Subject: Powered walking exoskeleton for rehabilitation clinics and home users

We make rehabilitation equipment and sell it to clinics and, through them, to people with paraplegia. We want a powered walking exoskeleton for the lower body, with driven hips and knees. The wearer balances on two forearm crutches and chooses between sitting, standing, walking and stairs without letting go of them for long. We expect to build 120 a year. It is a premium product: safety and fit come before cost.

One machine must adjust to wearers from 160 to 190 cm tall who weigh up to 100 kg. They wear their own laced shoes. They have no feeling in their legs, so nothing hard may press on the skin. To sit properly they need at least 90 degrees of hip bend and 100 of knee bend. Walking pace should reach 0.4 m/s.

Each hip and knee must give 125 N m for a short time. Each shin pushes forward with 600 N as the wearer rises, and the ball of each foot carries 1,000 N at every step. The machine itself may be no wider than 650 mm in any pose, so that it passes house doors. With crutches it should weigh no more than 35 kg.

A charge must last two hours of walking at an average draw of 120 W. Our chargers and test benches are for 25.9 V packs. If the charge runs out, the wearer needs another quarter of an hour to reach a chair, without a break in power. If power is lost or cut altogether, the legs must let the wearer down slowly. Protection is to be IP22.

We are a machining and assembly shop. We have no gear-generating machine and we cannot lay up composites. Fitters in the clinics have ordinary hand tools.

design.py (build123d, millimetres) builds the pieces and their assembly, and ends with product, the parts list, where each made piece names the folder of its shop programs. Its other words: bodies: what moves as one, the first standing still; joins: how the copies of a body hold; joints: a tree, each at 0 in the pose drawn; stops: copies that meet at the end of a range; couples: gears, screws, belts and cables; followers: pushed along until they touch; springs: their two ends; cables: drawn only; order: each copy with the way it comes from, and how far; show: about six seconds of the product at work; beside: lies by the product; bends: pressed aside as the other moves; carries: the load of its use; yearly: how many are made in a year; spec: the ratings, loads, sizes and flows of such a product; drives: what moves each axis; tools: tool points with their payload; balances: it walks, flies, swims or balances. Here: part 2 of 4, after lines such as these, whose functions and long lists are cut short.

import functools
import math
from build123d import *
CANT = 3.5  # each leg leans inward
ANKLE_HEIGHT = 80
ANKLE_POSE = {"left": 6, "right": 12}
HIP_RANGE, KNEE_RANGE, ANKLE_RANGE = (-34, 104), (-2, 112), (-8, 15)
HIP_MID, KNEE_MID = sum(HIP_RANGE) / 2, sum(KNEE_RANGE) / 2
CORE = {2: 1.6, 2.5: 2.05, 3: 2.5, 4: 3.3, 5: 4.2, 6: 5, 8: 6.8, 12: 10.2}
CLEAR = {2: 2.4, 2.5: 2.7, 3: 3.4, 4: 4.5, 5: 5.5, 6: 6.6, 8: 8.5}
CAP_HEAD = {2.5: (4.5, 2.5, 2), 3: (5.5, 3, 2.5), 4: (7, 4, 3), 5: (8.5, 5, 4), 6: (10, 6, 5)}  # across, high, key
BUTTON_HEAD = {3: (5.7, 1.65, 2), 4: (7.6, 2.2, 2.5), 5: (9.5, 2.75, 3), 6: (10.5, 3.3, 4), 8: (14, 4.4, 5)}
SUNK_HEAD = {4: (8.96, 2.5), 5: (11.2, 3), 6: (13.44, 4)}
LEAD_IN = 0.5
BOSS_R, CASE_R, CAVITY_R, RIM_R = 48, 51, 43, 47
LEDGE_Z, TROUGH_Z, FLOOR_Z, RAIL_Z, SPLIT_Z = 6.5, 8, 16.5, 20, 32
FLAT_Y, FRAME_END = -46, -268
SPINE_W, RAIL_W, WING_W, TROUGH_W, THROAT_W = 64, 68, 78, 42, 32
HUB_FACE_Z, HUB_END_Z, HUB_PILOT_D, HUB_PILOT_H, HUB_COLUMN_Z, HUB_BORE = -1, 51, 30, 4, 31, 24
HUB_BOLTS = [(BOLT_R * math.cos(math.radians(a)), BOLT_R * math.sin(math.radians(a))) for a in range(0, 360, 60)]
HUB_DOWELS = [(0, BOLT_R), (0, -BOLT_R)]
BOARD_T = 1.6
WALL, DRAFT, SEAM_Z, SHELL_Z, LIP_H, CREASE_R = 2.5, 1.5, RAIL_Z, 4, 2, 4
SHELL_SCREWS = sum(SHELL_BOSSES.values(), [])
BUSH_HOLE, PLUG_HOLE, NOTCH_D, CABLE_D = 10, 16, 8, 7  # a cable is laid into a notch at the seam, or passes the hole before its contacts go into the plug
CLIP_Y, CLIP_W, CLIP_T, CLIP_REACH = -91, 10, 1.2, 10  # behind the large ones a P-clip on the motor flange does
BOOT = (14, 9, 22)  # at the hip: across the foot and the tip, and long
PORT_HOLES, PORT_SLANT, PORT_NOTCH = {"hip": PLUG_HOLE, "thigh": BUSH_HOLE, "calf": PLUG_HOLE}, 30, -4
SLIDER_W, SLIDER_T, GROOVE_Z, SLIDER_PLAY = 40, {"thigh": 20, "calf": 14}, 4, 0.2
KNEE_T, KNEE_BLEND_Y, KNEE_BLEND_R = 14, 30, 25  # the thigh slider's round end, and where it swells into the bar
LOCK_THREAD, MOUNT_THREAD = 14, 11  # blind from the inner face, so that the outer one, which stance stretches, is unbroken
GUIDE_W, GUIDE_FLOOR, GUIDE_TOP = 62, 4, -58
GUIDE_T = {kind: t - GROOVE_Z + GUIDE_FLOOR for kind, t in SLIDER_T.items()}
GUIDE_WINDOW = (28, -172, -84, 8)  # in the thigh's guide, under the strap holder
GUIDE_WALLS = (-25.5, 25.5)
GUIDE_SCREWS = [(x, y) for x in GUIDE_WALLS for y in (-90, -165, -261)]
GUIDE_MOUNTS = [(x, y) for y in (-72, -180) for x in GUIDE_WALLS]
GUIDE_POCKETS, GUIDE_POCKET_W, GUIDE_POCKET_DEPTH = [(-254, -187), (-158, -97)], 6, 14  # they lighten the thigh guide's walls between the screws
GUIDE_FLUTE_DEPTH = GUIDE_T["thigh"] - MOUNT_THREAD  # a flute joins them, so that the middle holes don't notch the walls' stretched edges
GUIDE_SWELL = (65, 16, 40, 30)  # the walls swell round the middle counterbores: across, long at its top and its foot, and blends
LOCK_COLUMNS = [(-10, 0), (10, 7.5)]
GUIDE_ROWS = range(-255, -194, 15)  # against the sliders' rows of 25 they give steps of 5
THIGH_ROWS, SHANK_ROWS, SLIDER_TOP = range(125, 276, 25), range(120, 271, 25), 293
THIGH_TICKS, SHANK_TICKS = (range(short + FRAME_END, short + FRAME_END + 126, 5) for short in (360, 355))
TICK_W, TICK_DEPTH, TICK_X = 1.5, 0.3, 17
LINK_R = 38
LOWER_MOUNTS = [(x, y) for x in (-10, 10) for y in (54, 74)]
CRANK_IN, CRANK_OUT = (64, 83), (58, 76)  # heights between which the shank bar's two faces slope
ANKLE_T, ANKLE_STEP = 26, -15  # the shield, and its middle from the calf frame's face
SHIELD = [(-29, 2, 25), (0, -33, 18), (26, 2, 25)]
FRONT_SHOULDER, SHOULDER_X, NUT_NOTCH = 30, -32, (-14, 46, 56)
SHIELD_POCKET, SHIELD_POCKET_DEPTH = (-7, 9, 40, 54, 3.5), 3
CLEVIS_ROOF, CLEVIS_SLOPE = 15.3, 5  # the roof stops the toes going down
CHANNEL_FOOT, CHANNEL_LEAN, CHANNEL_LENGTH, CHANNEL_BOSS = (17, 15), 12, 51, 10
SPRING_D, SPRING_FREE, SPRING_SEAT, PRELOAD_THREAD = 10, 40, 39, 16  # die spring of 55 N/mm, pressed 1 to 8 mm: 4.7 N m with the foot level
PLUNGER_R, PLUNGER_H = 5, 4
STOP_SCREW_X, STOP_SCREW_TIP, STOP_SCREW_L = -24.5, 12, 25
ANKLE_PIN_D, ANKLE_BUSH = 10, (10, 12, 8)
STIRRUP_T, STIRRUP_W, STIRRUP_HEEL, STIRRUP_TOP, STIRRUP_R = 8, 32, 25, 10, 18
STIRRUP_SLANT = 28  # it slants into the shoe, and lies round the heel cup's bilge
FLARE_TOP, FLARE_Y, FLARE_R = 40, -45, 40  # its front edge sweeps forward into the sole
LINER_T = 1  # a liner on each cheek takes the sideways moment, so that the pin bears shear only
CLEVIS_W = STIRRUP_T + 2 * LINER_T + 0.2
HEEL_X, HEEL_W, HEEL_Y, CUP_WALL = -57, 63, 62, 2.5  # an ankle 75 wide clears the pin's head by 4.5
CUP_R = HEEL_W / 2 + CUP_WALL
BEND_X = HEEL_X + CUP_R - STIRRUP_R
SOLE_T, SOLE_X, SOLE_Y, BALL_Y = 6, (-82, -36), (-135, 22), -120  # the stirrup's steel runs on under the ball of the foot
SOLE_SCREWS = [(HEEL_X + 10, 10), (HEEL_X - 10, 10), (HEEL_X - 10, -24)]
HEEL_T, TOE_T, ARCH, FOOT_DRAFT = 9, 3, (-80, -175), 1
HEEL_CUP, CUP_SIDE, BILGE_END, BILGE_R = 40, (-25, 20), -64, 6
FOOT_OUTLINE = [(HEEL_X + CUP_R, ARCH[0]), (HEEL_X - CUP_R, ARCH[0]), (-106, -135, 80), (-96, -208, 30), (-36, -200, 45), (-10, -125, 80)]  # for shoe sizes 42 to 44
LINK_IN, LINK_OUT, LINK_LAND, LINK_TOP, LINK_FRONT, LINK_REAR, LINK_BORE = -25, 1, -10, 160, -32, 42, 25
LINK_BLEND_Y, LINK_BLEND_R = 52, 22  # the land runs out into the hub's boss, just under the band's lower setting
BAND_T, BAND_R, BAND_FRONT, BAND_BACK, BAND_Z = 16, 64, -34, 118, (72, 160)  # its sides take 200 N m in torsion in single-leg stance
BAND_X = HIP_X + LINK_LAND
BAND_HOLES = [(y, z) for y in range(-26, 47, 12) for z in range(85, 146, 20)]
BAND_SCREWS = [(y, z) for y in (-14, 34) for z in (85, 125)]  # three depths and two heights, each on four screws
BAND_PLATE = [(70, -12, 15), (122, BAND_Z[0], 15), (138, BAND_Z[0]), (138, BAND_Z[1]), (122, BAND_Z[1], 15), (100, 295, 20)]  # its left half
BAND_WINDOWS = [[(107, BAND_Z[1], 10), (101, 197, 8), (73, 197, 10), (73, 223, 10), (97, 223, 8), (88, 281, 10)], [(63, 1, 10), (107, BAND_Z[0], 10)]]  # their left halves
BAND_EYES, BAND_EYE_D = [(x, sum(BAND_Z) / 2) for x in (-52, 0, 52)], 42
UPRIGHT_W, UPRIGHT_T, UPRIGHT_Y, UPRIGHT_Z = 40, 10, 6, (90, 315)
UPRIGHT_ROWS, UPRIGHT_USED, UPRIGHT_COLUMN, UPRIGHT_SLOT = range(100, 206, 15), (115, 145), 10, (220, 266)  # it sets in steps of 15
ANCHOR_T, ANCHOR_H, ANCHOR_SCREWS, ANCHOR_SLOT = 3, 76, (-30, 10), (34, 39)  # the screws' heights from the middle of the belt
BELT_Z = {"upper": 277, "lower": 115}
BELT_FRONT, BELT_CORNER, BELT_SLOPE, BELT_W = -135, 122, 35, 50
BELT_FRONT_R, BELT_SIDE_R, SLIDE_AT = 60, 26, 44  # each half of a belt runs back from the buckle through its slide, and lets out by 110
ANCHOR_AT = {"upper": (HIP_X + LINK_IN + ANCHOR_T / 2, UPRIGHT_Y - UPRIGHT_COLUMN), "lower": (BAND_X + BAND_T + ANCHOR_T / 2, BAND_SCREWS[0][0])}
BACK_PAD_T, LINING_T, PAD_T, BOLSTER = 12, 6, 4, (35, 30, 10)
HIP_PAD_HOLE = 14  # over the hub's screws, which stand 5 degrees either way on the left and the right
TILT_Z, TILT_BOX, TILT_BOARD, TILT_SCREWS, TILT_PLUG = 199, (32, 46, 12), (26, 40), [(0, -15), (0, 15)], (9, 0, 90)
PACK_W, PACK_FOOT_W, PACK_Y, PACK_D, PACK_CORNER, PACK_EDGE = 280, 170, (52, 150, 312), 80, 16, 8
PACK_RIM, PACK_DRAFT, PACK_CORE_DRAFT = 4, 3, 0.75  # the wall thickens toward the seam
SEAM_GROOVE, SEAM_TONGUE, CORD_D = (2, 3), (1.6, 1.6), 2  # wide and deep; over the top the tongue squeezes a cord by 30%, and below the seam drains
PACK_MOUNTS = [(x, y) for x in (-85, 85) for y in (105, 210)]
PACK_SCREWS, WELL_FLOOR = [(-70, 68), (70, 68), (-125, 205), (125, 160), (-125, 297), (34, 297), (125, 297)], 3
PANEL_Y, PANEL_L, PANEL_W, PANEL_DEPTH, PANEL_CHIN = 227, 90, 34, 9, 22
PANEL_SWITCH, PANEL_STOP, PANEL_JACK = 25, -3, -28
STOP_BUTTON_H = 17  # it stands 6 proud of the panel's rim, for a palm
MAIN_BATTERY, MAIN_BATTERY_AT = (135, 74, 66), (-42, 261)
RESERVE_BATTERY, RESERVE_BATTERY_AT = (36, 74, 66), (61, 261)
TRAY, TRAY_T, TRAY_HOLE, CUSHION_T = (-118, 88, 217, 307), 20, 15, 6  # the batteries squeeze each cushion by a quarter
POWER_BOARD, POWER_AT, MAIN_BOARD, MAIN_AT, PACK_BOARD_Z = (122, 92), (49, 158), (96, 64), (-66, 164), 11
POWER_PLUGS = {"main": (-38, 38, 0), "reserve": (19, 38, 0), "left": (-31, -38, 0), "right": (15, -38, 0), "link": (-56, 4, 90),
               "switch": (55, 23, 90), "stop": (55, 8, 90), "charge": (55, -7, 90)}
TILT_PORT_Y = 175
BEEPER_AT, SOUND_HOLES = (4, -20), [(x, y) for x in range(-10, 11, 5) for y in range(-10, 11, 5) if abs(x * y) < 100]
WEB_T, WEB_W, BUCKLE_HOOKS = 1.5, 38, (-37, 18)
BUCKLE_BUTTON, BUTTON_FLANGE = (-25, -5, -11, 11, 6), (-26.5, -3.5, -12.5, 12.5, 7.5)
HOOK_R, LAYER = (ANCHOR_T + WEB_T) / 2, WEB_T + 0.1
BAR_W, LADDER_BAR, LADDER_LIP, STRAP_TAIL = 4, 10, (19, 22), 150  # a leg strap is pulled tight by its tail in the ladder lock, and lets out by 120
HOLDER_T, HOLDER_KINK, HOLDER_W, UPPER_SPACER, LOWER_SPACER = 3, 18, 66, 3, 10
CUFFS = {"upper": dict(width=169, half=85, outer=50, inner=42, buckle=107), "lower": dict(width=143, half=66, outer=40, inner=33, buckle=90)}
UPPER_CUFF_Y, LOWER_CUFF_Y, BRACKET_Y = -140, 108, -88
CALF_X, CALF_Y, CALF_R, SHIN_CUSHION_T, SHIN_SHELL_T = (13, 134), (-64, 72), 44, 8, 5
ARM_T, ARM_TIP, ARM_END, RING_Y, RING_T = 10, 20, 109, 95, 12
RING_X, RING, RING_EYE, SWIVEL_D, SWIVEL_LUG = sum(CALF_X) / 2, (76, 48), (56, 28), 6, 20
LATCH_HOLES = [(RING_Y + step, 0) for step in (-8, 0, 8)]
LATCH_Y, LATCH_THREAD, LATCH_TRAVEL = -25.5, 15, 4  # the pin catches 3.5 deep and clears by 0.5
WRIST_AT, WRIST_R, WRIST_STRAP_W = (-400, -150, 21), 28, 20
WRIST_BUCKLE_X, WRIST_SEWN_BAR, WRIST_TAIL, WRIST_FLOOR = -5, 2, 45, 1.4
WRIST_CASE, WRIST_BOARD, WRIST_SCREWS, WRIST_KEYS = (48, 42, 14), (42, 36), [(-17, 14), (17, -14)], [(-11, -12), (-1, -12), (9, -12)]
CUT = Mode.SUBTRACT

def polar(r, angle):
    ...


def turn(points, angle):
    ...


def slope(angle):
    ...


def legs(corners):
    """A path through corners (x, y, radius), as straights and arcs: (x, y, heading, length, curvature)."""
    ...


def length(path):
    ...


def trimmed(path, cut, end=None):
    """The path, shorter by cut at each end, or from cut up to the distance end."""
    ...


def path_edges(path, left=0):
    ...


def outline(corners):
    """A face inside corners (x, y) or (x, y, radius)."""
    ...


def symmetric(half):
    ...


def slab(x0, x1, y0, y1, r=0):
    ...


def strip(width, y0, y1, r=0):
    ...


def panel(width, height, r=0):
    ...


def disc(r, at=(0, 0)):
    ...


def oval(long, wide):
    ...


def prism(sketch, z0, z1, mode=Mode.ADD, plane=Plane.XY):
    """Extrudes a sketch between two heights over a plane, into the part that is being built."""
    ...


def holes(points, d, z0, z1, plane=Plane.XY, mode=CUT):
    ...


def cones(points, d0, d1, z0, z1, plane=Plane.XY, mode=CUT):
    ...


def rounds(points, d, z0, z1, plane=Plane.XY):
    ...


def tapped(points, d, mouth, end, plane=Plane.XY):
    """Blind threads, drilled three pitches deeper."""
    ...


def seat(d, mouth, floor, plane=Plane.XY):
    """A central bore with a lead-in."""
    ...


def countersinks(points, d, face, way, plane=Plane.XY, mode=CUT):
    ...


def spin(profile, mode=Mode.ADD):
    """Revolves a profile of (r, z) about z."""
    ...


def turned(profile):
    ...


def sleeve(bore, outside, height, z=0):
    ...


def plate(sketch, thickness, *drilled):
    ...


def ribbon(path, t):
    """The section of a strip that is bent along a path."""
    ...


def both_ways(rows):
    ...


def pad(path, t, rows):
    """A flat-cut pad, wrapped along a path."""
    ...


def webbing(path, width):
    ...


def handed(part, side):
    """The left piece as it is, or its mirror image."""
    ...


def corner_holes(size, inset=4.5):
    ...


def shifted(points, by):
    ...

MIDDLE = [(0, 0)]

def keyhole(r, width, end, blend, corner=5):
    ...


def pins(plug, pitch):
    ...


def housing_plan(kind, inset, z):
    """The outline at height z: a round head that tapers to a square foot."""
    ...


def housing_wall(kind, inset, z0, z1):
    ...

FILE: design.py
def make_inner_shell(kind):
    with BuildPart() as lip:
        add(housing_wall(kind, WALL / 2 + 0.15, SEAM_Z, SEAM_Z + LIP_H))
        loft([Face(housing_plan(kind, WALL, SEAM_Z)), Pos(0, 0, LIP_H) * Face(housing_plan(kind, WALL - 0.05, SEAM_Z))], mode=CUT)
        prism(strip(200, -400, SHELL_SCREWS[-1][1] + 10), 0, 50, CUT)
    with BuildPart() as shell:
        add(housing_wall(kind, 0, SHELL_Z, SEAM_Z))
        fillet(shell.edges().group_by(Axis.Z)[0], 2.5)
        add(housing_wall(kind, WALL, LEDGE_Z, SEAM_Z), mode=CUT)
        add(lip.part)
        prism(keyhole(BOSS_R + 0.3, SPINE_W + 0.6, FRAME_END - 0.3, 10), 0, SEAM_Z, CUT)
        holes(SHELL_SCREWS, 3.2, 0, LEDGE_Z)
    return shell.part


# ======== Sliders
def lock_holes(rows):
    return [(x, row + y) for row in rows for x, y in LOCK_COLUMNS]


def guide_outline(kind):
    w, y, (across, top, foot, r) = GUIDE_W / 2, GUIDE_SCREWS[1][1], GUIDE_SWELL
    swell = [(w, y - foot / 2, r), (across / 2, y - top / 2, r), (across / 2, y + top / 2, r), (w, y + foot / 2, r)]
    return symmetric([(w, FRAME_END, 4), *swell, (w, GUIDE_TOP, 4)]) if kind == "thigh" else strip(GUIDE_W, FRAME_END, GUIDE_TOP, 4)


def guide_hollows():
    """The flute in a wall of the thigh's guide, and the pockets in its floor: start, end, floor and top."""
    flute = (GUIDE_POCKETS[0][0], GUIDE_POCKETS[-1][1], -GUIDE_FLUTE_DEPTH, 0)
    return [flute, *((start, end, -GUIDE_POCKET_DEPTH, -GUIDE_FLUTE_DEPTH) for start, end in GUIDE_POCKETS)]


def make_slider_guide(kind):
    t = GUIDE_T[kind]
    with BuildPart() as guide:
        prism(guide_outline(kind), -t, 0)
        prism(strip(SLIDER_W + SLIDER_PLAY, FRAME_END, 0), GUIDE_FLOOR - t, 0, CUT)
        if kind == "thigh":
            prism(strip(*GUIDE_WINDOW), -t, 0, CUT)
            for x in GUIDE_WALLS:
                for start, end, floor, top in guide_hollows():
                    prism(Pos(x, (start + end) / 2) * Rot(0, 0, 90) * oval(end - start, GUIDE_POCKET_W), floor, top, CUT)
        holes(lock_holes(GUIDE_ROWS), CLEAR[8], -t, 0)
        holes(GUIDE_SCREWS, CLEAR[4], -t, 0)
        holes(GUIDE_SCREWS, 8, -t, GUIDE_FLOOR - t)
        holes(GUIDE_MOUNTS, 5, -t, 0)
    return guide.part


def scale_ticks(rows):
    """The length scale, read at the guide's lower end."""
    prism(Sketch([Pos(TICK_X + 3, y) * oval(6 + TICK_W, TICK_W) for y in rows]), GROOVE_Z - 0.1 - TICK_DEPTH, GROOVE_Z, CUT)


def make_thigh_slider(side):
    """155 N m at the guide's mouth stretch the plain outer face by 76 MPa at each step. The threads lie on the pressed side, at 165."""
    low, knee = GROOVE_Z - SLIDER_T["thigh"], GROOVE_Z - KNEE_T
    with BuildPart() as slider:
        prism(Rot(0, 0, 180) * keyhole(LINK_R, SLIDER_W, -SLIDER_TOP, 25), low, GROOVE_Z)
        prism(slab(-100, KNEE_BLEND_Y + KNEE_BLEND_R, -100, knee, KNEE_BLEND_R), -2 * LINK_R, 2 * LINK_R, CUT, Plane.YZ)
        prism(strip(2 * LINK_R, 80, SLIDER_TOP), GROOVE_Z - 0.1, GROOVE_Z, CUT)  # sliding play
        seat(HUB_PILOT_D, GROOVE_Z, GROOVE_Z - HUB_PILOT_H - 0.5)
        holes(turn(HUB_BOLTS, side * KNEE_MID), CLEAR[6], knee, GROOVE_Z)
        countersinks(turn(HUB_BOLTS, side * KNEE_MID), 6, knee, 1)
        holes(turn(HUB_DOWELS, side * KNEE_MID), 5.02, knee, GROOVE_Z)
        tapped(lock_holes(THIGH_ROWS), 8, low, low + LOCK_THREAD)
        tapped(LOWER_MOUNTS, 5, low, low + MOUNT_THREAD)
        scale_ticks(THIGH_TICKS)
    return slider.part


# ======== Ankle and foot
CHANNEL = Plane((*CHANNEL_FOOT, ANKLE_STEP), x_dir=(0, 0, 1), z_dir=(*polar(1, 90 - CHANNEL_LEAN), 0))
STOP_SCREW = Plane((STOP_SCREW_X, 0, ANKLE_STEP), x_dir=(0, 0, 1), z_dir=(0, 1, 0))
SOLE = Rot(-CANT, 0, 0) * Pos(0, -ANKLE_HEIGHT, 0)  # level with the floor
FLOOR = Plane(SOLE * Plane((0, 0, 0), x_dir=(0, 0, 1), z_dir=(0, 1, 0)).location)  # x outward, y to the rear
FOOT_FRONT, FOOT_SIDE = (Plane(FLOOR.location * plane.location) for plane in (Plane.XZ, Plane.YZ))


def plunger_lift(angle):
    """How far up its channel the plunger's ball end stands, with the toes up by this angle."""
    up = Vector(*polar(1, 90 - angle))
    return (STIRRUP_TOP + PLUNGER_R - CHANNEL.origin.dot(up)) / CHANNEL.z_dir.dot(up)


def under_roof(x, gap=0):
    return x, CLEVIS_ROOF - x * slope(CLEVIS_SLOPE) - gap


def shank_outline():
    """Seen from the side: the bar, and the shield with the spring's boss behind and the stop screw's shoulder in front."""
    w, mouth, (notch, notch_top, notch_end) = SLIDER_W / 2, CHANNEL.origin + CHANNEL.z_dir * CHANNEL_LENGTH, NUT_NOTCH
    boss = shifted([polar(CHANNEL_BOSS, -CHANNEL_LEAN)], tuple(mouth))[0]
    return outline([*SHIELD, (*boss, 2), (w, mouth.Y + (mouth.X - w) * slope(CHANNEL_LEAN), 3.5), (w, SLIDER_TOP, 4), (-w, SLIDER_TOP, 4), (-w, notch_end, 6),
                    (notch, notch_top, 8), (notch, FRONT_SHOULDER, 3.5), (SHOULDER_X, FRONT_SHOULDER, 0.5)])


def make_shank_bar(side):
    """The sliding bar and the ankle's clevis in one; it thickens through its crank into the shield."""
    low, high, inner, outer = GROOVE_Z - SLIDER_T["calf"], GROOVE_Z - 0.1, ANKLE_STEP - ANKLE_T / 2, ANKLE_STEP + ANKLE_T / 2
    with BuildPart() as bar:
        prism(outline([(-50, inner), (CRANK_IN[0], inner, 8), (CRANK_IN[1], low, 8), (SLIDER_TOP, low), (SLIDER_TOP, high), (CRANK_OUT[1], high, 15), (CRANK_OUT[0], outer, 15), (-50, outer)]),
              -50, 50, plane=Plane.YZ)
        prism(shank_outline(), -50, 50, Mode.INTERSECT)
        prism(outline([(-50, -50), (50, -50), under_roof(50), under_roof(-50)]), ANKLE_STEP - CLEVIS_W / 2, ANKLE_STEP + CLEVIS_W / 2, CUT)
        prism(slab(*SHIELD_POCKET), outer - SHIELD_POCKET_DEPTH, high, CUT)
        holes(MIDDLE, ANKLE_PIN_D, inner, outer)
        cones(MIDDLE, ANKLE_PIN_D + 2 * LEAD_IN, ANKLE_PIN_D, inner, inner + LEAD_IN)
        holes(MIDDLE, CORE[12], -9, CHANNEL_LENGTH, CHANNEL)
        cones(MIDDLE, CORE[12], 0.2, -9, -12, CHANNEL)
        holes(MIDDLE, 12, CHANNEL_LENGTH - PRELOAD_THREAD, CHANNEL_LENGTH + 1, CHANNEL)
        holes(MIDDLE, 8, 9, FRONT_SHOULDER, STOP_SCREW)
        holes([(side * x, y) for x, y in lock_holes(SHANK_ROWS)], 8, low, high)  # the guides are alike on both legs
        scale_ticks(SHANK_TICKS)
    return handed(bar.part, side)


def make_cheek_liner():
    """Its top edge lies along the clevis roof, which keeps it from turning; the notches pass plunger and stop screw."""
    return plate(outline([(-26, 3, 2), (0, -30, 16), (24, 3, 2), (10, 3, 3), under_roof(10, 0.1), under_roof(-19, 0.1), (-19, 8, 3)]), LINER_T, (MIDDLE, ANKLE_PIN_D + 0.2))


def plunger_profile():
    return [(0, -PLUNGER_R), (PLUNGER_R, -PLUNGER_R, PLUNGER_R - 0.1), (PLUNGER_R, PLUNGER_H), (2.3, PLUNGER_H), (2.3, PLUNGER_H + 7.5), (1.8, PLUNGER_H + 8), (0, PLUNGER_H + 8)]


def make_spring_plunger():
    return turned(plunger_profile())


def make_ankle_spring(name):
    return sleeve(5, SPRING_D, SPRING_SEAT - PLUNGER_H - plunger_lift(ANKLE_POSE[name]))


def ankle_pin_profile():
    """The screw in its end draws head and washer onto the cheeks, and so ties them together."""
    r, t = ANKLE_PIN_D / 2 - 0.015, ANKLE_T / 2
    return [(0, -t - 2), (8, -t - 2), (8.5, -t - 1.5), (8.5, -t), (r, -t), (r, t - LEAD_IN), (r - LEAD_IN, t), (0, t)]


def make_ankle_pin():
    with BuildPart() as pin:
        spin(ankle_pin_profile())
        tapped(MIDDLE, 5, ankle_pin_profile()[-1][1], -1.5)
    return pin.part


def stirrup_path():
    """Seen from the front: outward and up from the floor. It runs from the head down, slants inward, and turns under the sole."""
    r, low = STIRRUP_R + STIRRUP_T / 2, SOLE_T - STIRRUP_T / 2
    heel = BEND_X + r * slope(45 - STIRRUP_SLANT / 2)
    drop = (heel + (ANKLE_HEIGHT - low) * slope(STIRRUP_SLANT)) / (slope(STIRRUP_SLANT) - slope(CANT))
    return legs([*shifted([polar(STIRRUP_TOP, 90 - CANT)], (0, ANKLE_HEIGHT)), (-drop * slope(CANT), ANKLE_HEIGHT - drop, r), (heel, low, r), (SOLE_X[0], low)])


def stirrup_head():
    """Seen from the side. Its front shoulder slopes, and so meets the stop screw square."""
    w, foot, tilt = STIRRUP_W / 2, STIRRUP_TOP - stirrup_path()[0][3], ANKLE_RANGE[1]
    nose = turn([(STOP_SCREW_X - 4.5, STOP_SCREW_TIP), (STOP_SCREW_X - 4.5, STOP_SCREW_TIP - 10)], tilt)
    ridge = nose[0][0] + (STIRRUP_TOP - nose[0][1]) / slope(tilt)
    return outline([(w, foot), (w, -16, 30), (STIRRUP_HEEL, 3, 4), (STIRRUP_HEEL, STIRRUP_TOP, 0.5), (ridge, STIRRUP_TOP, 10), (*nose[0], 0.5), (*nose[1], 4), (-w, -17, 15), (-w, foot)])


def stirrup_side():
    """Seen from the side, along the floor and up from it."""
    w, heel = STIRRUP_W / 2, SOLE_Y[1]
    return outline([(heel, 0), (heel, ANKLE_HEIGHT), (-w, ANKLE_HEIGHT), (-w, FLARE_TOP, 30), (FLARE_Y, SOLE_T, FLARE_R), (ARCH[0], SOLE_T), (ARCH[1], 0)])


def stirrup_plan():
    (inner, outer), (toe, heel), w = SOLE_X, SOLE_Y, STIRRUP_W / 2
    return outline([(STIRRUP_T, -w), (STIRRUP_T, w), (BEND_X - 3, w, 8), (BEND_X - 12, heel, 10), (inner, heel, 20), (inner, toe, 20), (outer, toe, 20), (HEEL_X + CUP_R, ARCH[0] + 5, 60)])


def make_stirrup(side):
    """Carries the foot from heel to ball, and thins toward the toes as its moment falls. At each step 1000 N on the ball give 0 to 290 MPa of tension
    on its milled and polished edge. Against 300 for ever and 1050 to break, the Goodman sum is 0.63, and 0.79 with the machine's own weight."""
    with BuildPart() as stirrup:
        prism(ribbon(stirrup_path()[1:], STIRRUP_T), -200, 200, plane=FOOT_FRONT)
        prism(stirrup_side(), -100, 100, Mode.INTERSECT, FOOT_SIDE)
        prism(stirrup_plan(), -100, 100, Mode.INTERSECT, FLOOR)
        prism(stirrup_head(), -STIRRUP_T / 2, STIRRUP_T / 2)
        holes(MIDDLE, ANKLE_BUSH[1], -STIRRUP_T, STIRRUP_T)
        holes(SOLE_SCREWS, 4, 0, SOLE_T, FLOOR)
    return handed(stirrup.part, side)


def heel_bowl(half, floor, mode):
    """The cup's outside or its hollow: round behind, with a bilge that runs out toward the arch."""
    def side(bilge):
        r = bilge - CUP_R + half
        x = half - r + r * slope(45 - FOOT_DRAFT / 2)
        return [(x, floor, r), (x + HEEL_CUP * slope(FOOT_DRAFT), floor + HEEL_CUP)]
    across = lambda y: Pos(HEEL_X, y) * Plane.XZ.location
    back = HEEL_Y - CUP_R
    with BuildPart() as bowl:
        revolve(across(back) * outline([(0, floor), *side(STIRRUP_R), (0, floor + HEEL_CUP)]), Axis((HEEL_X, back, 0), (0, 0, 1)), 180)
        extrude(across(back) * symmetric(side(STIRRUP_R)), amount=back - BILGE_END, dir=(0, -1, 0))
        loft([across(BILGE_END) * symmetric(side(STIRRUP_R)), across(ARCH[0]) * symmetric(side(BILGE_R))], ruled=True)
    add(bowl.part, mode=mode)


def over_foot():
    """All that lies above the footplate, with its screw holes."""
    with BuildPart() as over:
        prism(outline([(90, 70), (90, HEEL_CUP), (HEEL_Y - 20, HEEL_CUP, 40), (*CUP_SIDE, 100), (ARCH[0], HEEL_T), (ARCH[1], TOE_T, 100), (-240, TOE_T), (-240, 70)]), -140, 20, plane=Plane.YZ)
        heel_bowl(HEEL_W / 2, HEEL_T, Mode.ADD)
        rounds(SOLE_SCREWS, CLEAR[4], SOLE_T, HEEL_T)
        countersinks(SOLE_SCREWS, 4, HEEL_T, -1, mode=Mode.ADD)
    return over.part


def make_footplate(side):
    """Goes into the shoe, under the insole; the laced shoe ties the foot to it. Heel and ball rest on the stirrup, the toes on the floor."""
    with BuildPart() as foot:
        prism(outline(FOOT_OUTLINE), 0, HEEL_T)
        prism(outline([(ARCH[0], 0), (ARCH[0], SOLE_T), (ARCH[1], 0)]), -140, 20, CUT, Plane.YZ)
        heel_bowl(CUP_R, SOLE_T, Mode.ADD)
        add(over_foot(), mode=CUT)
    return handed(foot.part, side)


# ======== Pelvis
HIP_FACE = Plane(Rot(CANT, 0, 0))  # the drive's frame, as the hip link sees it
LINK_CBORE = -10


def upright_screws():
    return [(UPRIGHT_Y + x, z) for x in (-UPRIGHT_COLUMN, UPRIGHT_COLUMN) for z in UPRIGHT_USED]


def make_hip_link(side):
    """200 N m at each stride give 0 to 85 MPa in the blend, and 190 at the lower threads."""
    with BuildPart() as link:
        prism(outline([(-LINK_R, -LINK_R, LINK_R - 0.1), (LINK_R, -LINK_R, LINK_R - 0.1), (LINK_R, 15, 60), (LINK_REAR, 70, 60), (LINK_REAR, LINK_TOP, 12), (UPRIGHT_Y - UPRIGHT_W / 2 - 5, LINK_TOP, 8),
                       (LINK_FRONT, BAND_SCREWS[0][1] + 5, 60), (-LINK_R, 15, 60)]), LINK_IN, LINK_OUT)
        prism(strip(200, -50, 60), HUB_FACE_Z, 10, CUT, HIP_FACE)
        prism(slab(LINK_BLEND_Y - LINK_BLEND_R, 2 * LINK_TOP, LINK_LAND, 100, LINK_BLEND_R), -100, 100, CUT, Plane.YZ)
        seat(HUB_PILOT_D, HUB_FACE_Z, HUB_FACE_Z - HUB_PILOT_H - 0.5, HIP_FACE)
        holes(MIDDLE, LINK_BORE, 2 * LINK_IN, 0, HIP_FACE)
        holes(turn(HUB_BOLTS, -HIP_MID), CLEAR[6], 2 * LINK_IN, 0, HIP_FACE)
        holes(turn(HUB_BOLTS, -HIP_MID), 11, 2 * LINK_IN, LINK_CBORE, HIP_FACE)
        holes(turn(HUB_DOWELS, -HIP_MID), 5.02, 2 * LINK_IN, 0, HIP_FACE)
        holes(BAND_SCREWS, 6, LINK_IN, LINK_LAND)
        holes(upright_screws(), CLEAR[6], LINK_IN, LINK_LAND)
        countersinks(upright_screws(), 6, LINK_LAND, -1)
    return handed(link.part, side)


def upright_threads():
    rows = [*UPRIGHT_ROWS, *(BELT_Z["upper"] + z for z in ANCHOR_SCREWS)]
    return [(x, z) for x in (-UPRIGHT_COLUMN, UPRIGHT_COLUMN) for z in rows]


def make_upright():
    with BuildPart() as upright:
        prism(strip(UPRIGHT_W, *UPRIGHT_Z, 7), 0, UPRIGHT_T)
        prism(strip(7, *UPRIGHT_SLOT, 3.4), 0, UPRIGHT_T, CUT)
        holes(upright_threads(), 6, 0, UPRIGHT_T)
        holes(shifted(TILT_SCREWS, (0, TILT_Z)), 3, 0, UPRIGHT_T)
    return upright.part


def band_path(out):
    """Round the back from the right side to the left, so far outside the band's inner face."""
    x, y, r = BAND_X + out, BAND_BACK + out, BAND_R + out
    return legs([(-x, BAND_FRONT), (-x, y, r), (x, y, r), (x, BAND_FRONT)])


def make_pelvic_band():
    """200 N m at each stride twist a side by 0.35 degrees and give 0 to 96 MPa at its holes, against 200 for long life; 320 at heel strike give 154."""
    back = (-BAND_BACK - BAND_T, -BAND_BACK)
    with BuildPart() as band:
        prism(ribbon(band_path(BAND_T / 2), BAND_T), *BAND_Z)
        prism(symmetric(BAND_PLATE), *back, plane=Plane.XZ)
        for window in BAND_WINDOWS:
            prism(symmetric(window), *back, CUT, Plane.XZ)
        holes(BAND_EYES, BAND_EYE_D, *back, Plane.XZ)
        holes(PACK_MOUNTS, 6, *back, Plane.XZ)
        countersinks(PACK_MOUNTS, 5, back[1], -1, Plane.XZ)
        holes(BAND_HOLES, CLEAR[6], -2 * BAND_X, 2 * BAND_X, Plane.YZ)
    return band.part


def make_strap_anchor():
    h = ANCHOR_H / 2
    with BuildPart() as anchor:
        prism(outline([(-9, -h, 6), (12, -h, 10), (ANCHOR_SLOT[1] + 6, 6 - h, 5), (ANCHOR_SLOT[1] + 6, h - 6, 5), (12, h, 10), (-9, h, 6)]), -ANCHOR_T / 2, ANCHOR_T / 2)
        prism(slab(*ANCHOR_SLOT, -BELT_W / 2 - 1.5, BELT_W / 2 + 1.5, 1.4), -ANCHOR_T, ANCHOR_T, CUT)
        prism(slab(9, 26, -19, 19, 7), -ANCHOR_T, ANCHOR_T, CUT)
        holes([(0, -z) for z in ANCHOR_SCREWS], CLEAR[6], -ANCHOR_T, ANCHOR_T)
    return anchor.part


def make_tilt_cover():
    w, h, d = TILT_BOX
    with BuildPart() as cover:
        prism(panel(w, h, 4), 0, d)
        fillet(cover.edges().group_by(Axis.Z)[-1], 1.5)
        prism(panel(w - 4, h - 4, 2), 0, d - 2, CUT)
        rounds(TILT_SCREWS, 6.5, UPPER_SPACER + BOARD_T, d)
        holes(TILT_SCREWS, CLEAR[3], 0, d)
        prism(slab(w / 2 - 3, w, -2, 2), 0, 8.5, CUT)  # the lead's notch
    return cover.part


def make_tilt_board():
    return plate(panel(*TILT_BOARD, 2), BOARD_T, (TILT_SCREWS, 3.2))


# ======== Pack
PANEL = Plane((PACK_W / 2, PANEL_Y, PACK_D / 2), x_dir=(0, 1, 0), z_dir=(1, 0, 0))
TILT_PORT = Plane((PACK_RIM / 2 - PACK_W / 2, TILT_PORT_Y, PACK_D / 2), z_dir=(-1, 0, 0))


def pack_port(side):
    """Where a leg's cable leaves, in the middle of the slanted wall."""
    out = Vector(-side * (PACK_Y[1] - PACK_Y[0]), (PACK_FOOT_W - PACK_W) / 2, 0).normalized()
    return Plane(Vector(-side * (PACK_W + PACK_FOOT_W) / 4, (PACK_Y[0] + PACK_Y[1]) / 2, PACK_D / 2) - out * PACK_RIM / 2, z_dir=out)


def pack_plan(i):
    lean = math.degrees(math.atan2((PACK_W - PACK_FOOT_W) / 2, PACK_Y[1] - PACK_Y[0]))
    right = [(PACK_FOOT_W / 2 - i * slope(45 - lean / 2), PACK_Y[0] + i), (PACK_W / 2 - i, PACK_Y[1] + i * slope(lean / 2)), (PACK_W / 2 - i, PACK_Y[2] - i)]
    return outline([(x, y, PACK_CORNER - i) for x, y in right + [(-x, y) for x, y in right[::-1]]])


def pack_body(way, hollow=False):
    """One half as a solid, or its hollow: way is -1 for the base and 1 for the lid."""
    rim, floor, draft = (PACK_RIM, WALL, PACK_CORE_DRAFT) if hollow else (0, 0, PACK_DRAFT)
    with BuildPart() as body:
        loft([Pos(0, 0, PACK_D / 2 + way * depth) * pack_plan(rim + depth * slope(draft)) for depth in (0, PACK_D / 2 - floor)], ruled=True)
        fillet(body.edges().group_by(Axis.Z)[0 if way < 0 else -1], PACK_EDGE - floor)
    return body.part


def pack_seam(width, depth, mode):
    prism(pack_plan((PACK_RIM - width) / 2) - pack_plan((PACK_RIM + width) / 2), PACK_D / 2 - depth, PACK_D / 2, mode)


def make_seam_cord():
    """It lies in the groove from the tilt lead's grommet over the top to the switch panel."""
    x, y, r = (PACK_W - PACK_RIM) / 2, PACK_Y[2] - PACK_RIM / 2, PACK_CORNER - PACK_RIM / 2
    start = (-x, TILT_PORT_Y + BUSH_HOLE / 2)
    with BuildPart() as cord:
        sweep(Plane((*start, 0), z_dir=(0, 1, 0)) * disc(CORD_D / 2), Wire(path_edges(legs([start, (-x, y, r), (x, y, r), (x, PANEL_Y + PANEL_L / 2)]))))
    return cord.part


def pack_openings():
    """Notches across the seam, for the switch panel and the cable bushes."""
    l, w, taper = PANEL_L / 2, PANEL_W / 2, PANEL_W / 2 * slope(3)
    prism(outline([(-l - taper, 0), (-l, -w, 5), (l, -w, 5), (l + taper, 0), (l, w, 5), (-l, w, 5)]), -6, 2, CUT, PANEL)
    for port in (pack_port(1), pack_port(-1), TILT_PORT):
        holes(MIDDLE, BUSH_HOLE, -4, 4, port)

def pack_board_screws():
    return shifted(corner_holes(POWER_BOARD), POWER_AT) + shifted(corner_holes(MAIN_BOARD), MAIN_AT)


def make_pack_base():
    seam = PACK_D / 2
    with BuildPart() as base:
        add(pack_body(-1))
        add(pack_body(-1, True), mode=CUT)
        pack_seam(*SEAM_GROOVE, CUT)
        cones(PACK_SCREWS, 9.8, 9, 2, seam, mode=Mode.ADD)
        cones(PACK_SCREWS, 5, 4.85, seam, seam - 8)
        cones(PACK_SCREWS, 4.85, 4.3, seam - 8, WALL)
        cones(PACK_MOUNTS, 11.3, 11, 2, 10, mode=Mode.ADD)
        cones(PACK_MOUNTS, 6, 5.82, 10, 0)
        cones(pack_board_screws(), 6.5, 6.2, 2, PACK_BOARD_Z, mode=Mode.ADD)
        holes(pack_board_screws(), 2.3, WALL, PACK_BOARD_Z)
        pack_openings()
    return base.part


def screw_wells():
    cones(PACK_SCREWS, 8.4, 9.4, PACK_D / 2 + WELL_FLOOR, PACK_D)


def make_pack_lid():
    seam = PACK_D / 2
    with BuildPart() as lid:
        add(pack_body(1))
        add(pack_body(1, True), mode=CUT)
        pack_seam(*SEAM_TONGUE, Mode.ADD)
        cones(PACK_SCREWS, 12, 13.4, seam, PACK_D - 2, mode=Mode.ADD)
        screw_wells()
        holes(PACK_SCREWS, CLEAR[4], seam, seam + WELL_FLOOR)
        holes(shifted(shifted(SOUND_HOLES, BEEPER_AT), MAIN_AT), 2.5, PACK_D - WALL, PACK_D)
        pack_openings()
    return lid.part


def make_switch_panel():
    """A sunk tray whose rim is bedded in silicone and trapped between the pack's shells."""
    floor, l, w = -PANEL_DEPTH, PANEL_L / 2 + 3, PANEL_W / 2 + 2.5
    with BuildPart() as tray:
        prism(panel(PANEL_L - 0.4, PANEL_W - 0.4, 5), floor - 2, 0.1)
        prism(Rot(0, 0, -90) * symmetric([(w / 2, -l - PANEL_CHIN, 6), (w, -l - 6, 10), (w, l, 7)]), 0.1, 1.6)
        prism(panel(PANEL_L + 6, PANEL_W + 5, 7), -PACK_RIM - 2, -PACK_RIM - 0.4)
        prism(panel(PANEL_L - 5, PANEL_W - 5, 3), floor, 2, CUT)
        prism(Pos(PANEL_SWITCH, 0) * panel(19.4, 13), floor - 2, floor, CUT)  # cut-out of a 21 x 15 rocker switch
        holes([(PANEL_STOP, 0)], 16.2, floor - 2, floor)
        holes([(PANEL_JACK, 0)], 8.2, floor - 2, floor)
    return tray.part


def make_battery_tray():
    with BuildPart() as tray:
        prism(slab(*TRAY, 6), 0, TRAY_T)
        for size, at in ((MAIN_BATTERY, MAIN_BATTERY_AT), (RESERVE_BATTERY, RESERVE_BATTERY_AT)):
            prism(Pos(*at) * panel(*size[:2], 6), 0, TRAY_T, CUT)
        holes(PACK_SCREWS[-2:-1], TRAY_HOLE, 0, TRAY_T)
    return tray.part


def make_battery_cushion():
    return plate(slab(*TRAY[:3], TRAY[3] - 6, 6), CUSHION_T, (PACK_SCREWS[-2:-1], TRAY_HOLE))


def make_power_board():
    return plate(panel(*POWER_BOARD, 2), BOARD_T, (corner_holes(POWER_BOARD), 3.2), *((pins(POWER_PLUGS[plug], 7.2), 4.5) for plug in ("main", "reserve")))


def make_main_board():
    return plate(panel(*MAIN_BOARD, 2), BOARD_T, (corner_holes(MAIN_BOARD), 3.2))


# ======== Straps, pads and knee brackets
def hook(at, way, over, tail):
    """Corners of a strap's end, from the tail inward: it comes along way, turns round a bar toward over, and is sewn back."""
    at, way, over = Vector(*at), Vector(*way), Vector(*over)
    points = [at + over * 2 * HOOK_R - way * tail, at + over * 2 * HOOK_R + way * HOOK_R, at + way * HOOK_R]
    return [(p.X, p.Y, HOOK_R) for p in points]


def doubled(at, way, over):
    """Corners of a strap that comes along way, turns round a bar toward over, and runs back on itself."""
    at, way, over = Vector(*at), Vector(*way), Vector(*over)
    points = [at + way * ahead + over * up for ahead, up in ((HOOK_R, 0), (HOOK_R, 2 * HOOK_R), (-BAR_W - 1.1, 2 * HOOK_R), (-BAR_W - 3.6, LAYER))]
    return [(p.X, p.Y, HOOK_R) for p in points]


def with_tail(corners, back, tail):
    return trimmed(legs(corners + back), 0, length(legs(corners)) + tail)


def belt_corner(level):
    x = ANCHOR_AT[level][0] - HOOK_R
    return x, BELT_FRONT + (x - BELT_CORNER) * slope(BELT_SLOPE)


def belt_path(level):
    x, y = belt_corner(level)
    buckle, back = (BUCKLE_HOOKS[1] - BUCKLE_HOOKS[0]) / 2, (BELT_CORNER + LAYER * slope(BELT_SLOPE / 2), BELT_FRONT - LAYER)
    return legs([*hook((x, ANCHOR_AT[level][1] - ANCHOR_SLOT[1]), (0, 1), (1, 0), 16), (x, y, BELT_SIDE_R), (BELT_CORNER, BELT_FRONT, BELT_FRONT_R),
                 *doubled((buckle, BELT_FRONT), (-1, 0), (0, -1)), (*back, BELT_FRONT_R + LAYER), *shifted([polar(SLIDE_AT + 25, BELT_SLOPE)], back)])


def cuff_corners(kind, inset):
    """Front outer, front inner, rear inner and rear outer corner of a thigh strap."""
    c = CUFFS[kind]
    x, w, h = (c["half"] - HOLDER_KINK + inset) * slope(30) - WEB_T / 2, c["width"] - inset, c["half"] - inset
    return [(x, h, c["outer"] - inset), (w, h, c["inner"] - inset), (w, -h, c["half"] - inset), (x, -h, c["outer"] - inset)]


def cuff_path(kind):
    c, (a, b, d, e) = CUFFS[kind], cuff_corners(kind, 0)
    start, end = hook((c["buckle"] + BUCKLE_HOOKS[0], c["half"]), (1, 0), (0, 1), 14), doubled((c["buckle"] + LADDER_BAR, c["half"]), (-1, 0), (0, 1))
    return with_tail([*start, a, (-WEB_T / 2, HOLDER_KINK, 5), (-WEB_T / 2, -HOLDER_KINK, 5), e, d, b, *end], cuff_corners(kind, -LAYER)[1:], STRAP_TAIL)


def cuff_pad_path(kind):
    """It is sewn to the strap behind the leg only; its front is a free tongue under the buckle."""
    corners, x = cuff_corners(kind, (WEB_T + PAD_T) / 2), HOLDER_T + PAD_T / 2
    y = corners[0][1] - (corners[0][0] - x) / slope(30)
    return legs([(x, 2), (x, y, 25), *corners, (x, -y, 25), (x, -2)])


def calf_corners(inset, ahead=0):
    (x0, x1), (y0, y1), i = CALF_X, CALF_Y, inset
    return [(x1 - i, y1 - i + ahead, CALF_R - i), (x0 + i, y1 - i + ahead, CALF_R - i), (x0 + i, y0 + i, 60 - i), (x1 - i, y0 + i, 30 - i)]


CALF_BUCKLE = CALF_Y[1] - CALF_R - 3 + BUCKLE_HOOKS[0]


def calf_path():
    """It runs round the front of the shin shell, so that its pull presses it onto the shell."""
    start, end = hook((CALF_X[1], CALF_BUCKLE - BUCKLE_HOOKS[0]), (0, -1), (1, 0), 14), doubled((CALF_X[1], CALF_BUCKLE - LADDER_BAR), (0, 1), (1, 0))
    return with_tail([*start, *calf_corners(0, SHIN_SHELL_T), *end], calf_corners(-LAYER)[:0:-1], STRAP_TAIL)


def shin_pad_path():
    a, b, c, d = calf_corners((WEB_T + PAD_T) / 2)
    return legs([(90, d[1]), d, a, b, c, (86, c[1])])


def shin_front(inset, cut):
    a, b = calf_corners(inset)[:2]
    return trimmed(legs([(a[0], 0), a, b, (b[0], 0)]), cut)


def belly_path():
    i = (WEB_T + PAD_T) / 2
    x, y = BELT_CORNER - i * slope(BELT_SLOPE / 2), BELT_FRONT + i
    dx, dy = polar(30, BELT_SLOPE)
    return legs([(-x - dx, y + dy), (-x, y, BELT_FRONT_R - i), (x, y, BELT_FRONT_R - i), (x + dx, y + dy)])


def wing_path():
    i = (WEB_T + PAD_T) / 2
    y = i * slope((90 - BELT_SLOPE) / 2)
    dx, dy = polar(26, BELT_SLOPE)
    return legs([(-i, y + 24), (-i, y, BELT_SIDE_R - i), (-i - dx, y - dy)])


THIGH_PAD_ROWS = both_ways([(0, -14, 50), (0.03, -24, 60), (0.1, -26, 60), (0.42, -56, 22), (0.49, -56, 21)])
PADS = {  # path, thickness, and edges along the length
    "back": (trimmed(band_path(-BACK_PAD_T / 2), 92), BACK_PAD_T,
             both_ways([(0, 88, 288), (0.03, 72, 302), (0.14, 66, 302), (0.17, 48, 296), (0.22, 18, 338), (0.29, -25, 350), (0.49, -25, 352)])),
    "belly": (belly_path(), PAD_T, both_ways([(0, 122, 246), (0.04, 102, 266), (0.49, 98, 268)])),
    "wing": (wing_path(), PAD_T, both_ways([(0, -25, 25), (0.15, -33, 33), (0.49, -33, 33)])),
    "left thigh": (cuff_pad_path("upper"), PAD_T, THIGH_PAD_ROWS),
    "right thigh": (cuff_pad_path("upper"), PAD_T, [(f, -high, -low) for f, low, high in THIGH_PAD_ROWS]),
    "lower thigh": (cuff_pad_path("lower"), PAD_T, both_ways([(0, -20, 20), (0.04, -28, 28), (0.14, -38, 38), (0.3, -38, 38), (0.49, -30, 30)])),
    "tibia": (shin_front((WEB_T + SHIN_CUSHION_T) / 2 + PAD_T, 18), SHIN_CUSHION_T, both_ways([(0, -16, 16), (0.08, -28, 28), (0.35, -45, 45), (0.49, -45, 45)])),
    "shin": (shin_pad_path(), PAD_T, [(0, -20, 20), (0.04, -28, 28), (0.22, -30, 30), (0.4, -52, 52), (0.56, -52, 52), (0.74, -30, 30), (0.96, -28, 28), (1, -20, 20)])}
STRAPS = {"chest": (belt_path("upper"), BELT_W), "waist": (belt_path("lower"), BELT_W),
          "upper thigh": (cuff_path("upper"), WEB_W), "lower thigh": (cuff_path("lower"), WEB_W), "calf": (calf_path(), WEB_W)}


def make_pad(name):
    return pad(*PADS[name])


def make_strap(name):
    return webbing(*STRAPS[name])


def make_hip_pad():
    return plate(outline([(-36, -36, 35), (36, -36, 35), (36, 20, 40), (24, 74, 8), (-24, 74, 8), (-36, 20, 40)]), LINING_T, (turn(HUB_BOLTS, 30), HIP_PAD_HOLE))


def make_upright_pad():
    return plate(strip(UPRIGHT_W + 2, *UPRIGHT_Z, 8), LINING_T)


def make_bolster():
    return plate(panel(*BOLSTER[:2], 8), BOLSTER[2])


def make_strap_holder(kind):
    screws = shifted(GUIDE_MOUNTS, (0, -UPPER_CUFF_Y)) if kind == "upper" else shifted(LOWER_MOUNTS, (0, -LOWER_CUFF_Y))
    low, high, w = min(y for _, y in screws) - 8, max(WEB_W / 2 + 2, *(y for _, y in screws)) + 8, HOLDER_W / 2
    notch = [(18, low + 9, 4), (18, low, 2), (w, low, 6)]  # clears the head of the highest lock screw
    foot = [(-x, y, r) for x, y, r in notch[::-1]] + notch if kind == "upper" else [(-w, -high, 6), (-18, low, 6), (18, low, 6), (w, -high, 6)]
    with BuildPart() as holder:
        prism(outline([*foot, (w, high, 6), (-w, high, 6)]), 0, HOLDER_T)
        for way in (-1, 1):
            prism(Pos(way * (HOLDER_KINK + 3.5), 0) * panel(13, WEB_W + 3, 1.4), 0, HOLDER_T, CUT)
        holes(screws, CLEAR[5], 0, HOLDER_T)
    return holder.part


def make_bracket_arm():
    """Reaches forward from the calf's guide; its holes set the depth of the shin pad, and latch the bracket either way up.
    It is countersunk on both faces, and so serves either leg."""
    y, h = GUIDE_MOUNTS[0][1] - BRACKET_Y, ARM_TIP / 2
    with BuildPart() as arm:
        prism(outline([(-34, y - 14, 6), (20, y - 14, 20), (44, -h, 20), (ARM_END, -h, 2), (ARM_END, h, 2), (62, h, 15), (34, y + 10, 10), (-34, y + 10, 6)]), -ARM_T / 2, ARM_T / 2)
        holes(shifted(GUIDE_MOUNTS[:2], (0, -BRACKET_Y)), CLEAR[5], -ARM_T, ARM_T)
        for way in (-1, 1):
            countersinks(shifted(GUIDE_MOUNTS[:2], (0, -BRACKET_Y)), 5, way * ARM_T / 2, -way)
            holes(LATCH_HOLES, 4.2, way * (h - 5), way * h, Plane.XZ)
    return arm.part


def make_bracket_ring():
    """The oval cross arm. Under the shin's load it cocks and locks on the arm; unloaded, it slides off when the latch is pulled."""
    t = RING_T / 2
    with BuildPart() as ring:
        with BuildSketch(Plane.XY.offset(-t)) as face:
            add(Pos(RING_X, 0) * oval(*RING))
            add(outline([(-6, LATCH_Y, 3), (16, LATCH_Y, 3), (16, -11, 5), (RING_X - 20, -11), (RING_X - 20, 11), (26, 11, 10), (16, 16, 6), (-6, 16, 4)]))
            fillet([v for v in face.vertices() if abs(abs(v.Y) - 11) < 0.01 and 35 < v.X < 45], 8)
            add(Pos(RING_X, 0) * oval(*RING_EYE), mode=CUT)
        extrude(amount=RING_T)
        prism(Pos(ARM_T / 2, 0) * panel(ARM_T + 0.2, ARM_TIP + 0.2), -t, t, CUT)
        holes(MIDDLE, SWIVEL_D, RING_X - 42, RING_X + 50, Plane.YZ)
        holes([(ARM_T / 2, 0)], 8, ARM_TIP / 2, -LATCH_Y, Plane.XZ)
    return ring.part


def make_shin_shell():
    """The lug stands on a bridge, under which the calf strap passes."""
    face = CALF_Y[1] - WEB_T / 2 + SHIN_SHELL_T
    half = [(face, 27), (face + 7, 25, 3), (face + 8, 9, 4), (RING_Y + 11, 9, 6)]
    with BuildPart() as shell:
        prism(outline(calf_corners(WEB_T / 2, SHIN_SHELL_T)), -34, 34)
        prism(Pos(RING_X, 0) * panel(108, 66, 24), -100, 0, Mode.INTERSECT, Plane.XZ)
        prism(outline(calf_corners(WEB_T / 2)), -34, 34, CUT)
        prism(outline(half + [(c[0], -c[1], *c[2:]) for c in half[::-1]]), RING_X - SWIVEL_LUG / 2, RING_X + SWIVEL_LUG / 2, plane=Plane.YZ)
        prism(slab(face, face + WEB_T + 1, -WEB_W / 2 - 1, WEB_W / 2 + 1), *CALF_X, CUT, Plane.YZ)
        holes([(RING_Y, 0)], SWIVEL_D + 0.1, RING_X - SWIVEL_LUG, RING_X + SWIVEL_LUG, Plane.YZ)
        holes([(RING_X, 0)], 5, -RING_Y - 12, -RING_Y, Plane.XZ)
    return shell.part


# ======== Wrist unit
def make_wrist_case():
    w, h, d = WRIST_CASE
    with BuildPart() as case:
        prism(panel(w, h, 9), 2, d)
        fillet(case.edges().group_by(Axis.Z)[-1], 2.5)
        prism(panel(w - 4, h - 4, 7), 2, d - 2, CUT)
        rounds(WRIST_SCREWS, 5.5, 6.5 + BOARD_T, d - 1)
        holes(WRIST_SCREWS, 1.7, 2, d - 1)
        holes(WRIST_KEYS, 5.4, 2, d)
        prism(Pos(1, 5) * panel(22, 12, 2), 2, d, CUT)
        prism(Pos(1, 5) * panel(26.4, 16.4, 3), d - 1, d, CUT)
    return case.part


def make_wrist_back():
    with BuildPart() as back:
        prism(panel(*WRIST_CASE[:2], 9), 0, 2)
        prism(panel(*WRIST_BOARD, 6), WRIST_FLOOR, 2, CUT)  # room for the coin cell
        rounds(WRIST_SCREWS, 6.6, WRIST_FLOOR, 6.5)
        holes(WRIST_SCREWS, CLEAR[2], 0, 7)
        holes(WRIST_SCREWS, 4.5, 0, 3)
    return back.part


def make_wrist_board():
    return plate(panel(*WRIST_BOARD, 6), BOARD_T, (WRIST_SCREWS, CLEAR[2]))


def make_wrist_window():
    return plate(panel(26, 16, 3), 1)


def make_key_switch():
    with BuildPart() as key:
        prism(panel(4.2, 3.2), 0, 2)
        spin([(0, 2), (1.2, 2), (1.2, 3), (2.4, 3), (2.4, 7.1, 0.8), (0, 7.1)])
    return key.part


def wrist_corners(out):
    x, y = WRIST_R + 4 + out, WRIST_R + out
    return [(-x, -y, 14 + out), (-x, y, 22 + out), (x, y, 22 + out), (x, -y, 14 + out)]


def wrist_path():
    start, end = hook((WRIST_BUCKLE_X + WRIST_SEWN_BAR, -WRIST_R), (1, 0), (0, -1), 14), doubled((WRIST_BUCKLE_X + LADDER_BAR, -WRIST_R), (-1, 0), (0, -1))
    return with_tail([*start, *wrist_corners(0), *end], wrist_corners(LAYER)[:0:-1], WRIST_TAIL)


STRAPS["wrist"] = (wrist_path(), WRIST_STRAP_W)


# ======== Standard parts
def hexagon(across):
    return outline([polar(across / math.sqrt(3), a) for a in range(0, 360, 60)])


def make_screw(name):
    standard, size = name.split()
    d, long = (float(v) for v in size.lstrip("M").split("x"))
    shank = [(0, -long), (0.4 * d, -long), (d / 2, 0.1 * d - long)]
    if standard == "ISO4762":
        across, top, key = CAP_HEAD[d]
        head = [(d / 2, 0), (across / 2, 0), (across / 2, top)]
    elif standard == "ISO7380":
        across, top, key = BUTTON_HEAD[d]
        head = [(d / 2, 0), (across / 2, 0), (across / 2, 0.2 * top), (0.4 * across, 0.7 * top), (0.26 * across, top)]
    elif standard == "ISO10642":
        (across, key), top = SUNK_HEAD[d], 0
        head = [(d / 2, (d - across) / 2), (across / 2, 0)]
    elif standard == "ISO4026":
        top, key, head = 0, d / 2, [(d / 2, 0)]
    else:
        top, key = 0.8 * d, 0.7 * d
        head = [(d / 2, 0), (0.95 * d, 0), (0.95 * d, 0.5 * d), (0.62 * d, top)]
    with BuildPart() as screw:
        spin([*shank, *head, (0, top)])
        prism(hexagon(key), top - 0.4 * d, top, CUT)
    return screw.part


def make_dowel(d, long):
    """The m6 oversize that holds it in a reamed hole is left off"""
    return turned([(0, 0), (d / 2 - 0.3, 0), (d / 2, 0.8), (d / 2, long - 0.8), (d / 2 - 0.3, long), (0, long)])


def make_insert(d, long):
    """Heat-set insert for a hole of d + 1; its barbs melt into the boss."""
    core = lambda z: (d + 1) / 2 + 0.01 * z
    barbs = [p for z in range(1 - long, 0) for p in ((core(z), z - 0.7), (core(z) + 0.15, z), (core(z), z))]
    return turned([(d / 2, 0), (d / 2, -long), (core(-long), -long), *barbs, (core(0), 0)])


def make_nut(d, across, high=2.5):
    return plate(hexagon(across), high, (MIDDLE, d))


def make_grommet(hole, cable, wall=WALL):
    """A rubber ring whose skin is pierced for the cable."""
    r, g, bore = hole / 2, wall / 2 + 0.1, hole / 2 - 1.4
    half = [(cable / 2, 0.4), (bore, 0.4), (bore, g + 1.4), (r + 1.5, g + 1.4, 0.6), (r + 1.5, g + (0.45 if hole == PLUG_HOLE else 0)), (r, g)]
    return turned(half + [(p[0], -p[1], *p[2:]) for p in half[::-1]])


def make_cable_boot():
    """A grommet with a tapered sleeve, which leans with the cable."""
    leaning = Plane(Rot(PORT_SLANT, 0, 0))
    with BuildPart() as boot:
        add(make_grommet(PLUG_HOLE, CABLE_D))
        cones(MIDDLE, *BOOT[:2], 1, BOOT[2], leaning, Mode.ADD)
        holes(MIDDLE, CABLE_D, -8, BOOT[2], leaning)
    return boot.part


def make_cable_clip():
    """P-clip; its screw stands on the origin, and the cable runs along y."""
    r = CABLE_D / 2 + CLIP_T
    with BuildPart() as clip:
        prism(outline([(-CLIP_REACH, -CLIP_W / 2), (5, -CLIP_W / 2, 4), (5, CLIP_W / 2, 4), (-CLIP_REACH, CLIP_W / 2)]), 0, 2 * CLIP_T)
        rounds([(-CLIP_REACH, r)], 2 * r - 0.2, -CLIP_W / 2, CLIP_W / 2, Plane.XZ)
        holes([(-CLIP_REACH, r)], CABLE_D - 0.4, -CLIP_W, CLIP_W, Plane.XZ)  # drawn shut, it squeezes the jacket
        holes(MIDDLE, 4.4, 0, 2 * CLIP_T)
    return clip.part


def make_cable_tie(cable):
    r = 0.85 * cable / 2  # drawn tight into the jacket
    with BuildPart() as tie:
        rounds(MIDDLE, 2 * (r + 1.1), -1.8, 1.8)
        prism(slab(r + 0.4, r + 4.8, -3, 3, 0.5), -3.1, 3.1)
        holes(MIDDLE, 2 * r, -4, 4)
        prism(slab(r + 1.4, r + 5, -1.9, 1.9), -2.1, 2.1, CUT)  # the slot for the tail
    return tie.part


def make_ankle_bush():
    bore, outside, long = ANKLE_BUSH
    return sleeve(bore + 0.04, outside + 0.06, long, -long / 2)  # sold oversize for an H7 bore


PLUGS = {"Bus plug": (21.7, 7.4, 16), "Motor plug": (10.2, 5.2, 14), "Battery plug": (15.5, 8.1, 22), "Signal plug": (9.9, 4.5, 8), "Link plug": (17.9, 4.5, 8), "Sensor plug": (6, 4.3, 3)}


def make_plug(name):
    """A board's soldered socket and the lead's keyed plug, drawn as one"""
    long, wide, high = PLUGS[name]
    with BuildPart() as plug:
        prism(panel(long, wide), 0, 0.6 * high)
        prism(panel(long - 1.2, wide - 1), 0.6 * high, high)
        prism(strip(long / 4, 0, wide / 2 + 0.6), 0.3 * high, 0.9 * high)  # key and latch
    return plug.part


def make_buckle_socket(strap):
    w = strap + 6
    with BuildPart() as socket:
        prism(slab(-31, 0, -w / 2, w / 2, 2), 0, 8.5)
        chamfer(socket.edges().group_by(Axis.Z)[-1], 1)
        prism(slab(-41, -30, -w / 2, w / 2, 3), WEB_T, WEB_T + ANCHOR_T)
        holes([(-18, way * (w / 2 + 4)) for way in (-1, 1)], 22, 0, 9)
        prism(slab(-29, 0, 3 - w / 2, w / 2 - 3), 1.5, 7, CUT)
        prism(slab(-27, -7.5, -w, w), 1.5, 7, CUT)
        prism(slab(BUCKLE_HOOKS[0], BUCKLE_HOOKS[0] + 4, -strap / 2 - 0.5, strap / 2 + 0.5), 0, 9, CUT)
        if strap == BELT_W:
            prism(slab(*BUCKLE_BUTTON), 7, 9, CUT)
            prism(slab(*BUTTON_FLANGE), 7, 7.7, CUT)
    return socket.part


def make_buckle_button():
    with BuildPart() as button:
        prism(slab(*BUCKLE_BUTTON), 6.8, 10)
        fillet(button.edges().group_by(Axis.Z)[-1], 1)
        prism(slab(*BUTTON_FLANGE), 6.8, 7.7)  # keeps it under the socket's skin
    return button.part


def ladder_lock(strap, start):
    """Two cheeks, the bar that the strap turns round, and the lip that pinches its tail."""
    w = strap / 2 + 3
    for way in (-1, 1):
        prism(slab(start, LADDER_LIP[1], *sorted((way * w, way * (w - 2.5))), 1), 0, 7)
    prism(slab(LADDER_BAR, LADDER_BAR + BAR_W, 1 - w, w - 1), WEB_T, WEB_T + ANCHOR_T)
    prism(slab(*LADDER_LIP, 1.2 - w, w - 1.2), WEB_T + LAYER, 7)


def make_buckle_plug(strap):
    """On the legs it has a ladder lock; on the belts, which have their slides, a plain bar."""
    w = strap / 2 + 3
    with BuildPart() as plug:
        prism(slab(0, 5, -w, w, 1), 0, 8.5)
        prism(slab(-24, 1, -2.5, 2.5), 1.7, 6.8)
        for way in (-1, 1):
            prism(outline([(x, way * (w - y)) for x, y in ((1, 7), (1, 3.2), (-7.6, 3.2), (-7.6, 0), (-18, 1.5), (-28, 10), (-26, 12), (-17, 7))]), 1.7, 6.8)
        if strap == WEB_W:
            ladder_lock(strap, 2)
        else:
            prism(slab(1, BUCKLE_HOOKS[1] + BAR_W, -w, w, 3), WEB_T, WEB_T + ANCHOR_T)
            prism(slab(BUCKLE_HOOKS[1] - 4, BUCKLE_HOOKS[1], 2.5 - w, w - 2.5), 0, 9, CUT)
    return plug.part


def make_wrist_buckle():
    w = WRIST_STRAP_W / 2 + 1.8
    with BuildPart() as buckle:
        ladder_lock(WRIST_STRAP_W, WRIST_SEWN_BAR - BAR_W)
        prism(slab(WRIST_SEWN_BAR - BAR_W, WRIST_SEWN_BAR, -w, w), WEB_T, WEB_T + ANCHOR_T)
    return buckle.part


def make_strap_slide():
    """Both layers of the belt weave through it; they are drawn straight"""
    with BuildPart() as slide:
        prism(panel(18, BELT_W + 8, 3), -2.5, 2.5 + LAYER)
        prism(panel(20, BELT_W + 1), -WEB_T / 2, WEB_T / 2 + LAYER, CUT)
        for x in (-3.7, 3.7):
            prism(Pos(x, 0) * panel(4.5, BELT_W + 1), -3, 3 + LAYER, CUT)
    return slide.part


def make_latch():
    """Index plunger M8 x 1; z = 0 is the hexagon's face. Body and sprung pin are drawn as one"""
    with BuildPart() as latch:
        spin([(0, -22.3), (7, -21, 3), (9, -16.5, 2), (5.6, -11, 6), (5.6, -5.3), (2, -5.3), (2, 0), (4, 0), (4, LATCH_THREAD), (2, LATCH_THREAD),
              (2, LATCH_THREAD + LATCH_TRAVEL, 0.4), (0, LATCH_THREAD + LATCH_TRAVEL)])
        prism(hexagon(10), -5, 0)
    return latch.part


def make_rocker_switch():
    with BuildPart() as switch:
        prism(panel(18.9, 12.7), -12.5, 0)
        for x in (0, 7):
            prism(Pos(x, 0) * panel(0.8, 4.8), -20, -12.5)
        prism(outline([(-10.15, -2.05), (10.15, -2.05), (9.4, -8), (-9.4, -8)]), -2.9, 2.9, plane=Plane.XZ)  # snap wedges
        prism(panel(21, 15, 1), 0, 2)
        prism(outline([(-8.3, 2), (8.3, 2), (8.3, 5), (0, 3), (-8.3, 3)]), -5, 5, plane=Plane.XZ)
    return switch.part


def make_stop_button():
    return turned([(0, -24), (7, -24), (7, -10), (8, -10), (8, 0), (9.5, 0), (9.5, 2), (6, 2), (6, STOP_BUTTON_H - 7), (11, STOP_BUTTON_H - 7), (11, STOP_BUTTON_H - 1, 3), (0, STOP_BUTTON_H)])


def make_charge_socket():
    return turned([(0, -13), (3.25, -13), (3.25, -8), (4, -8), (4, 0), (5, 0), (5, 2), (2.8, 2), (2.8, -7), (1, -7), (1, 0), (0, 0)])
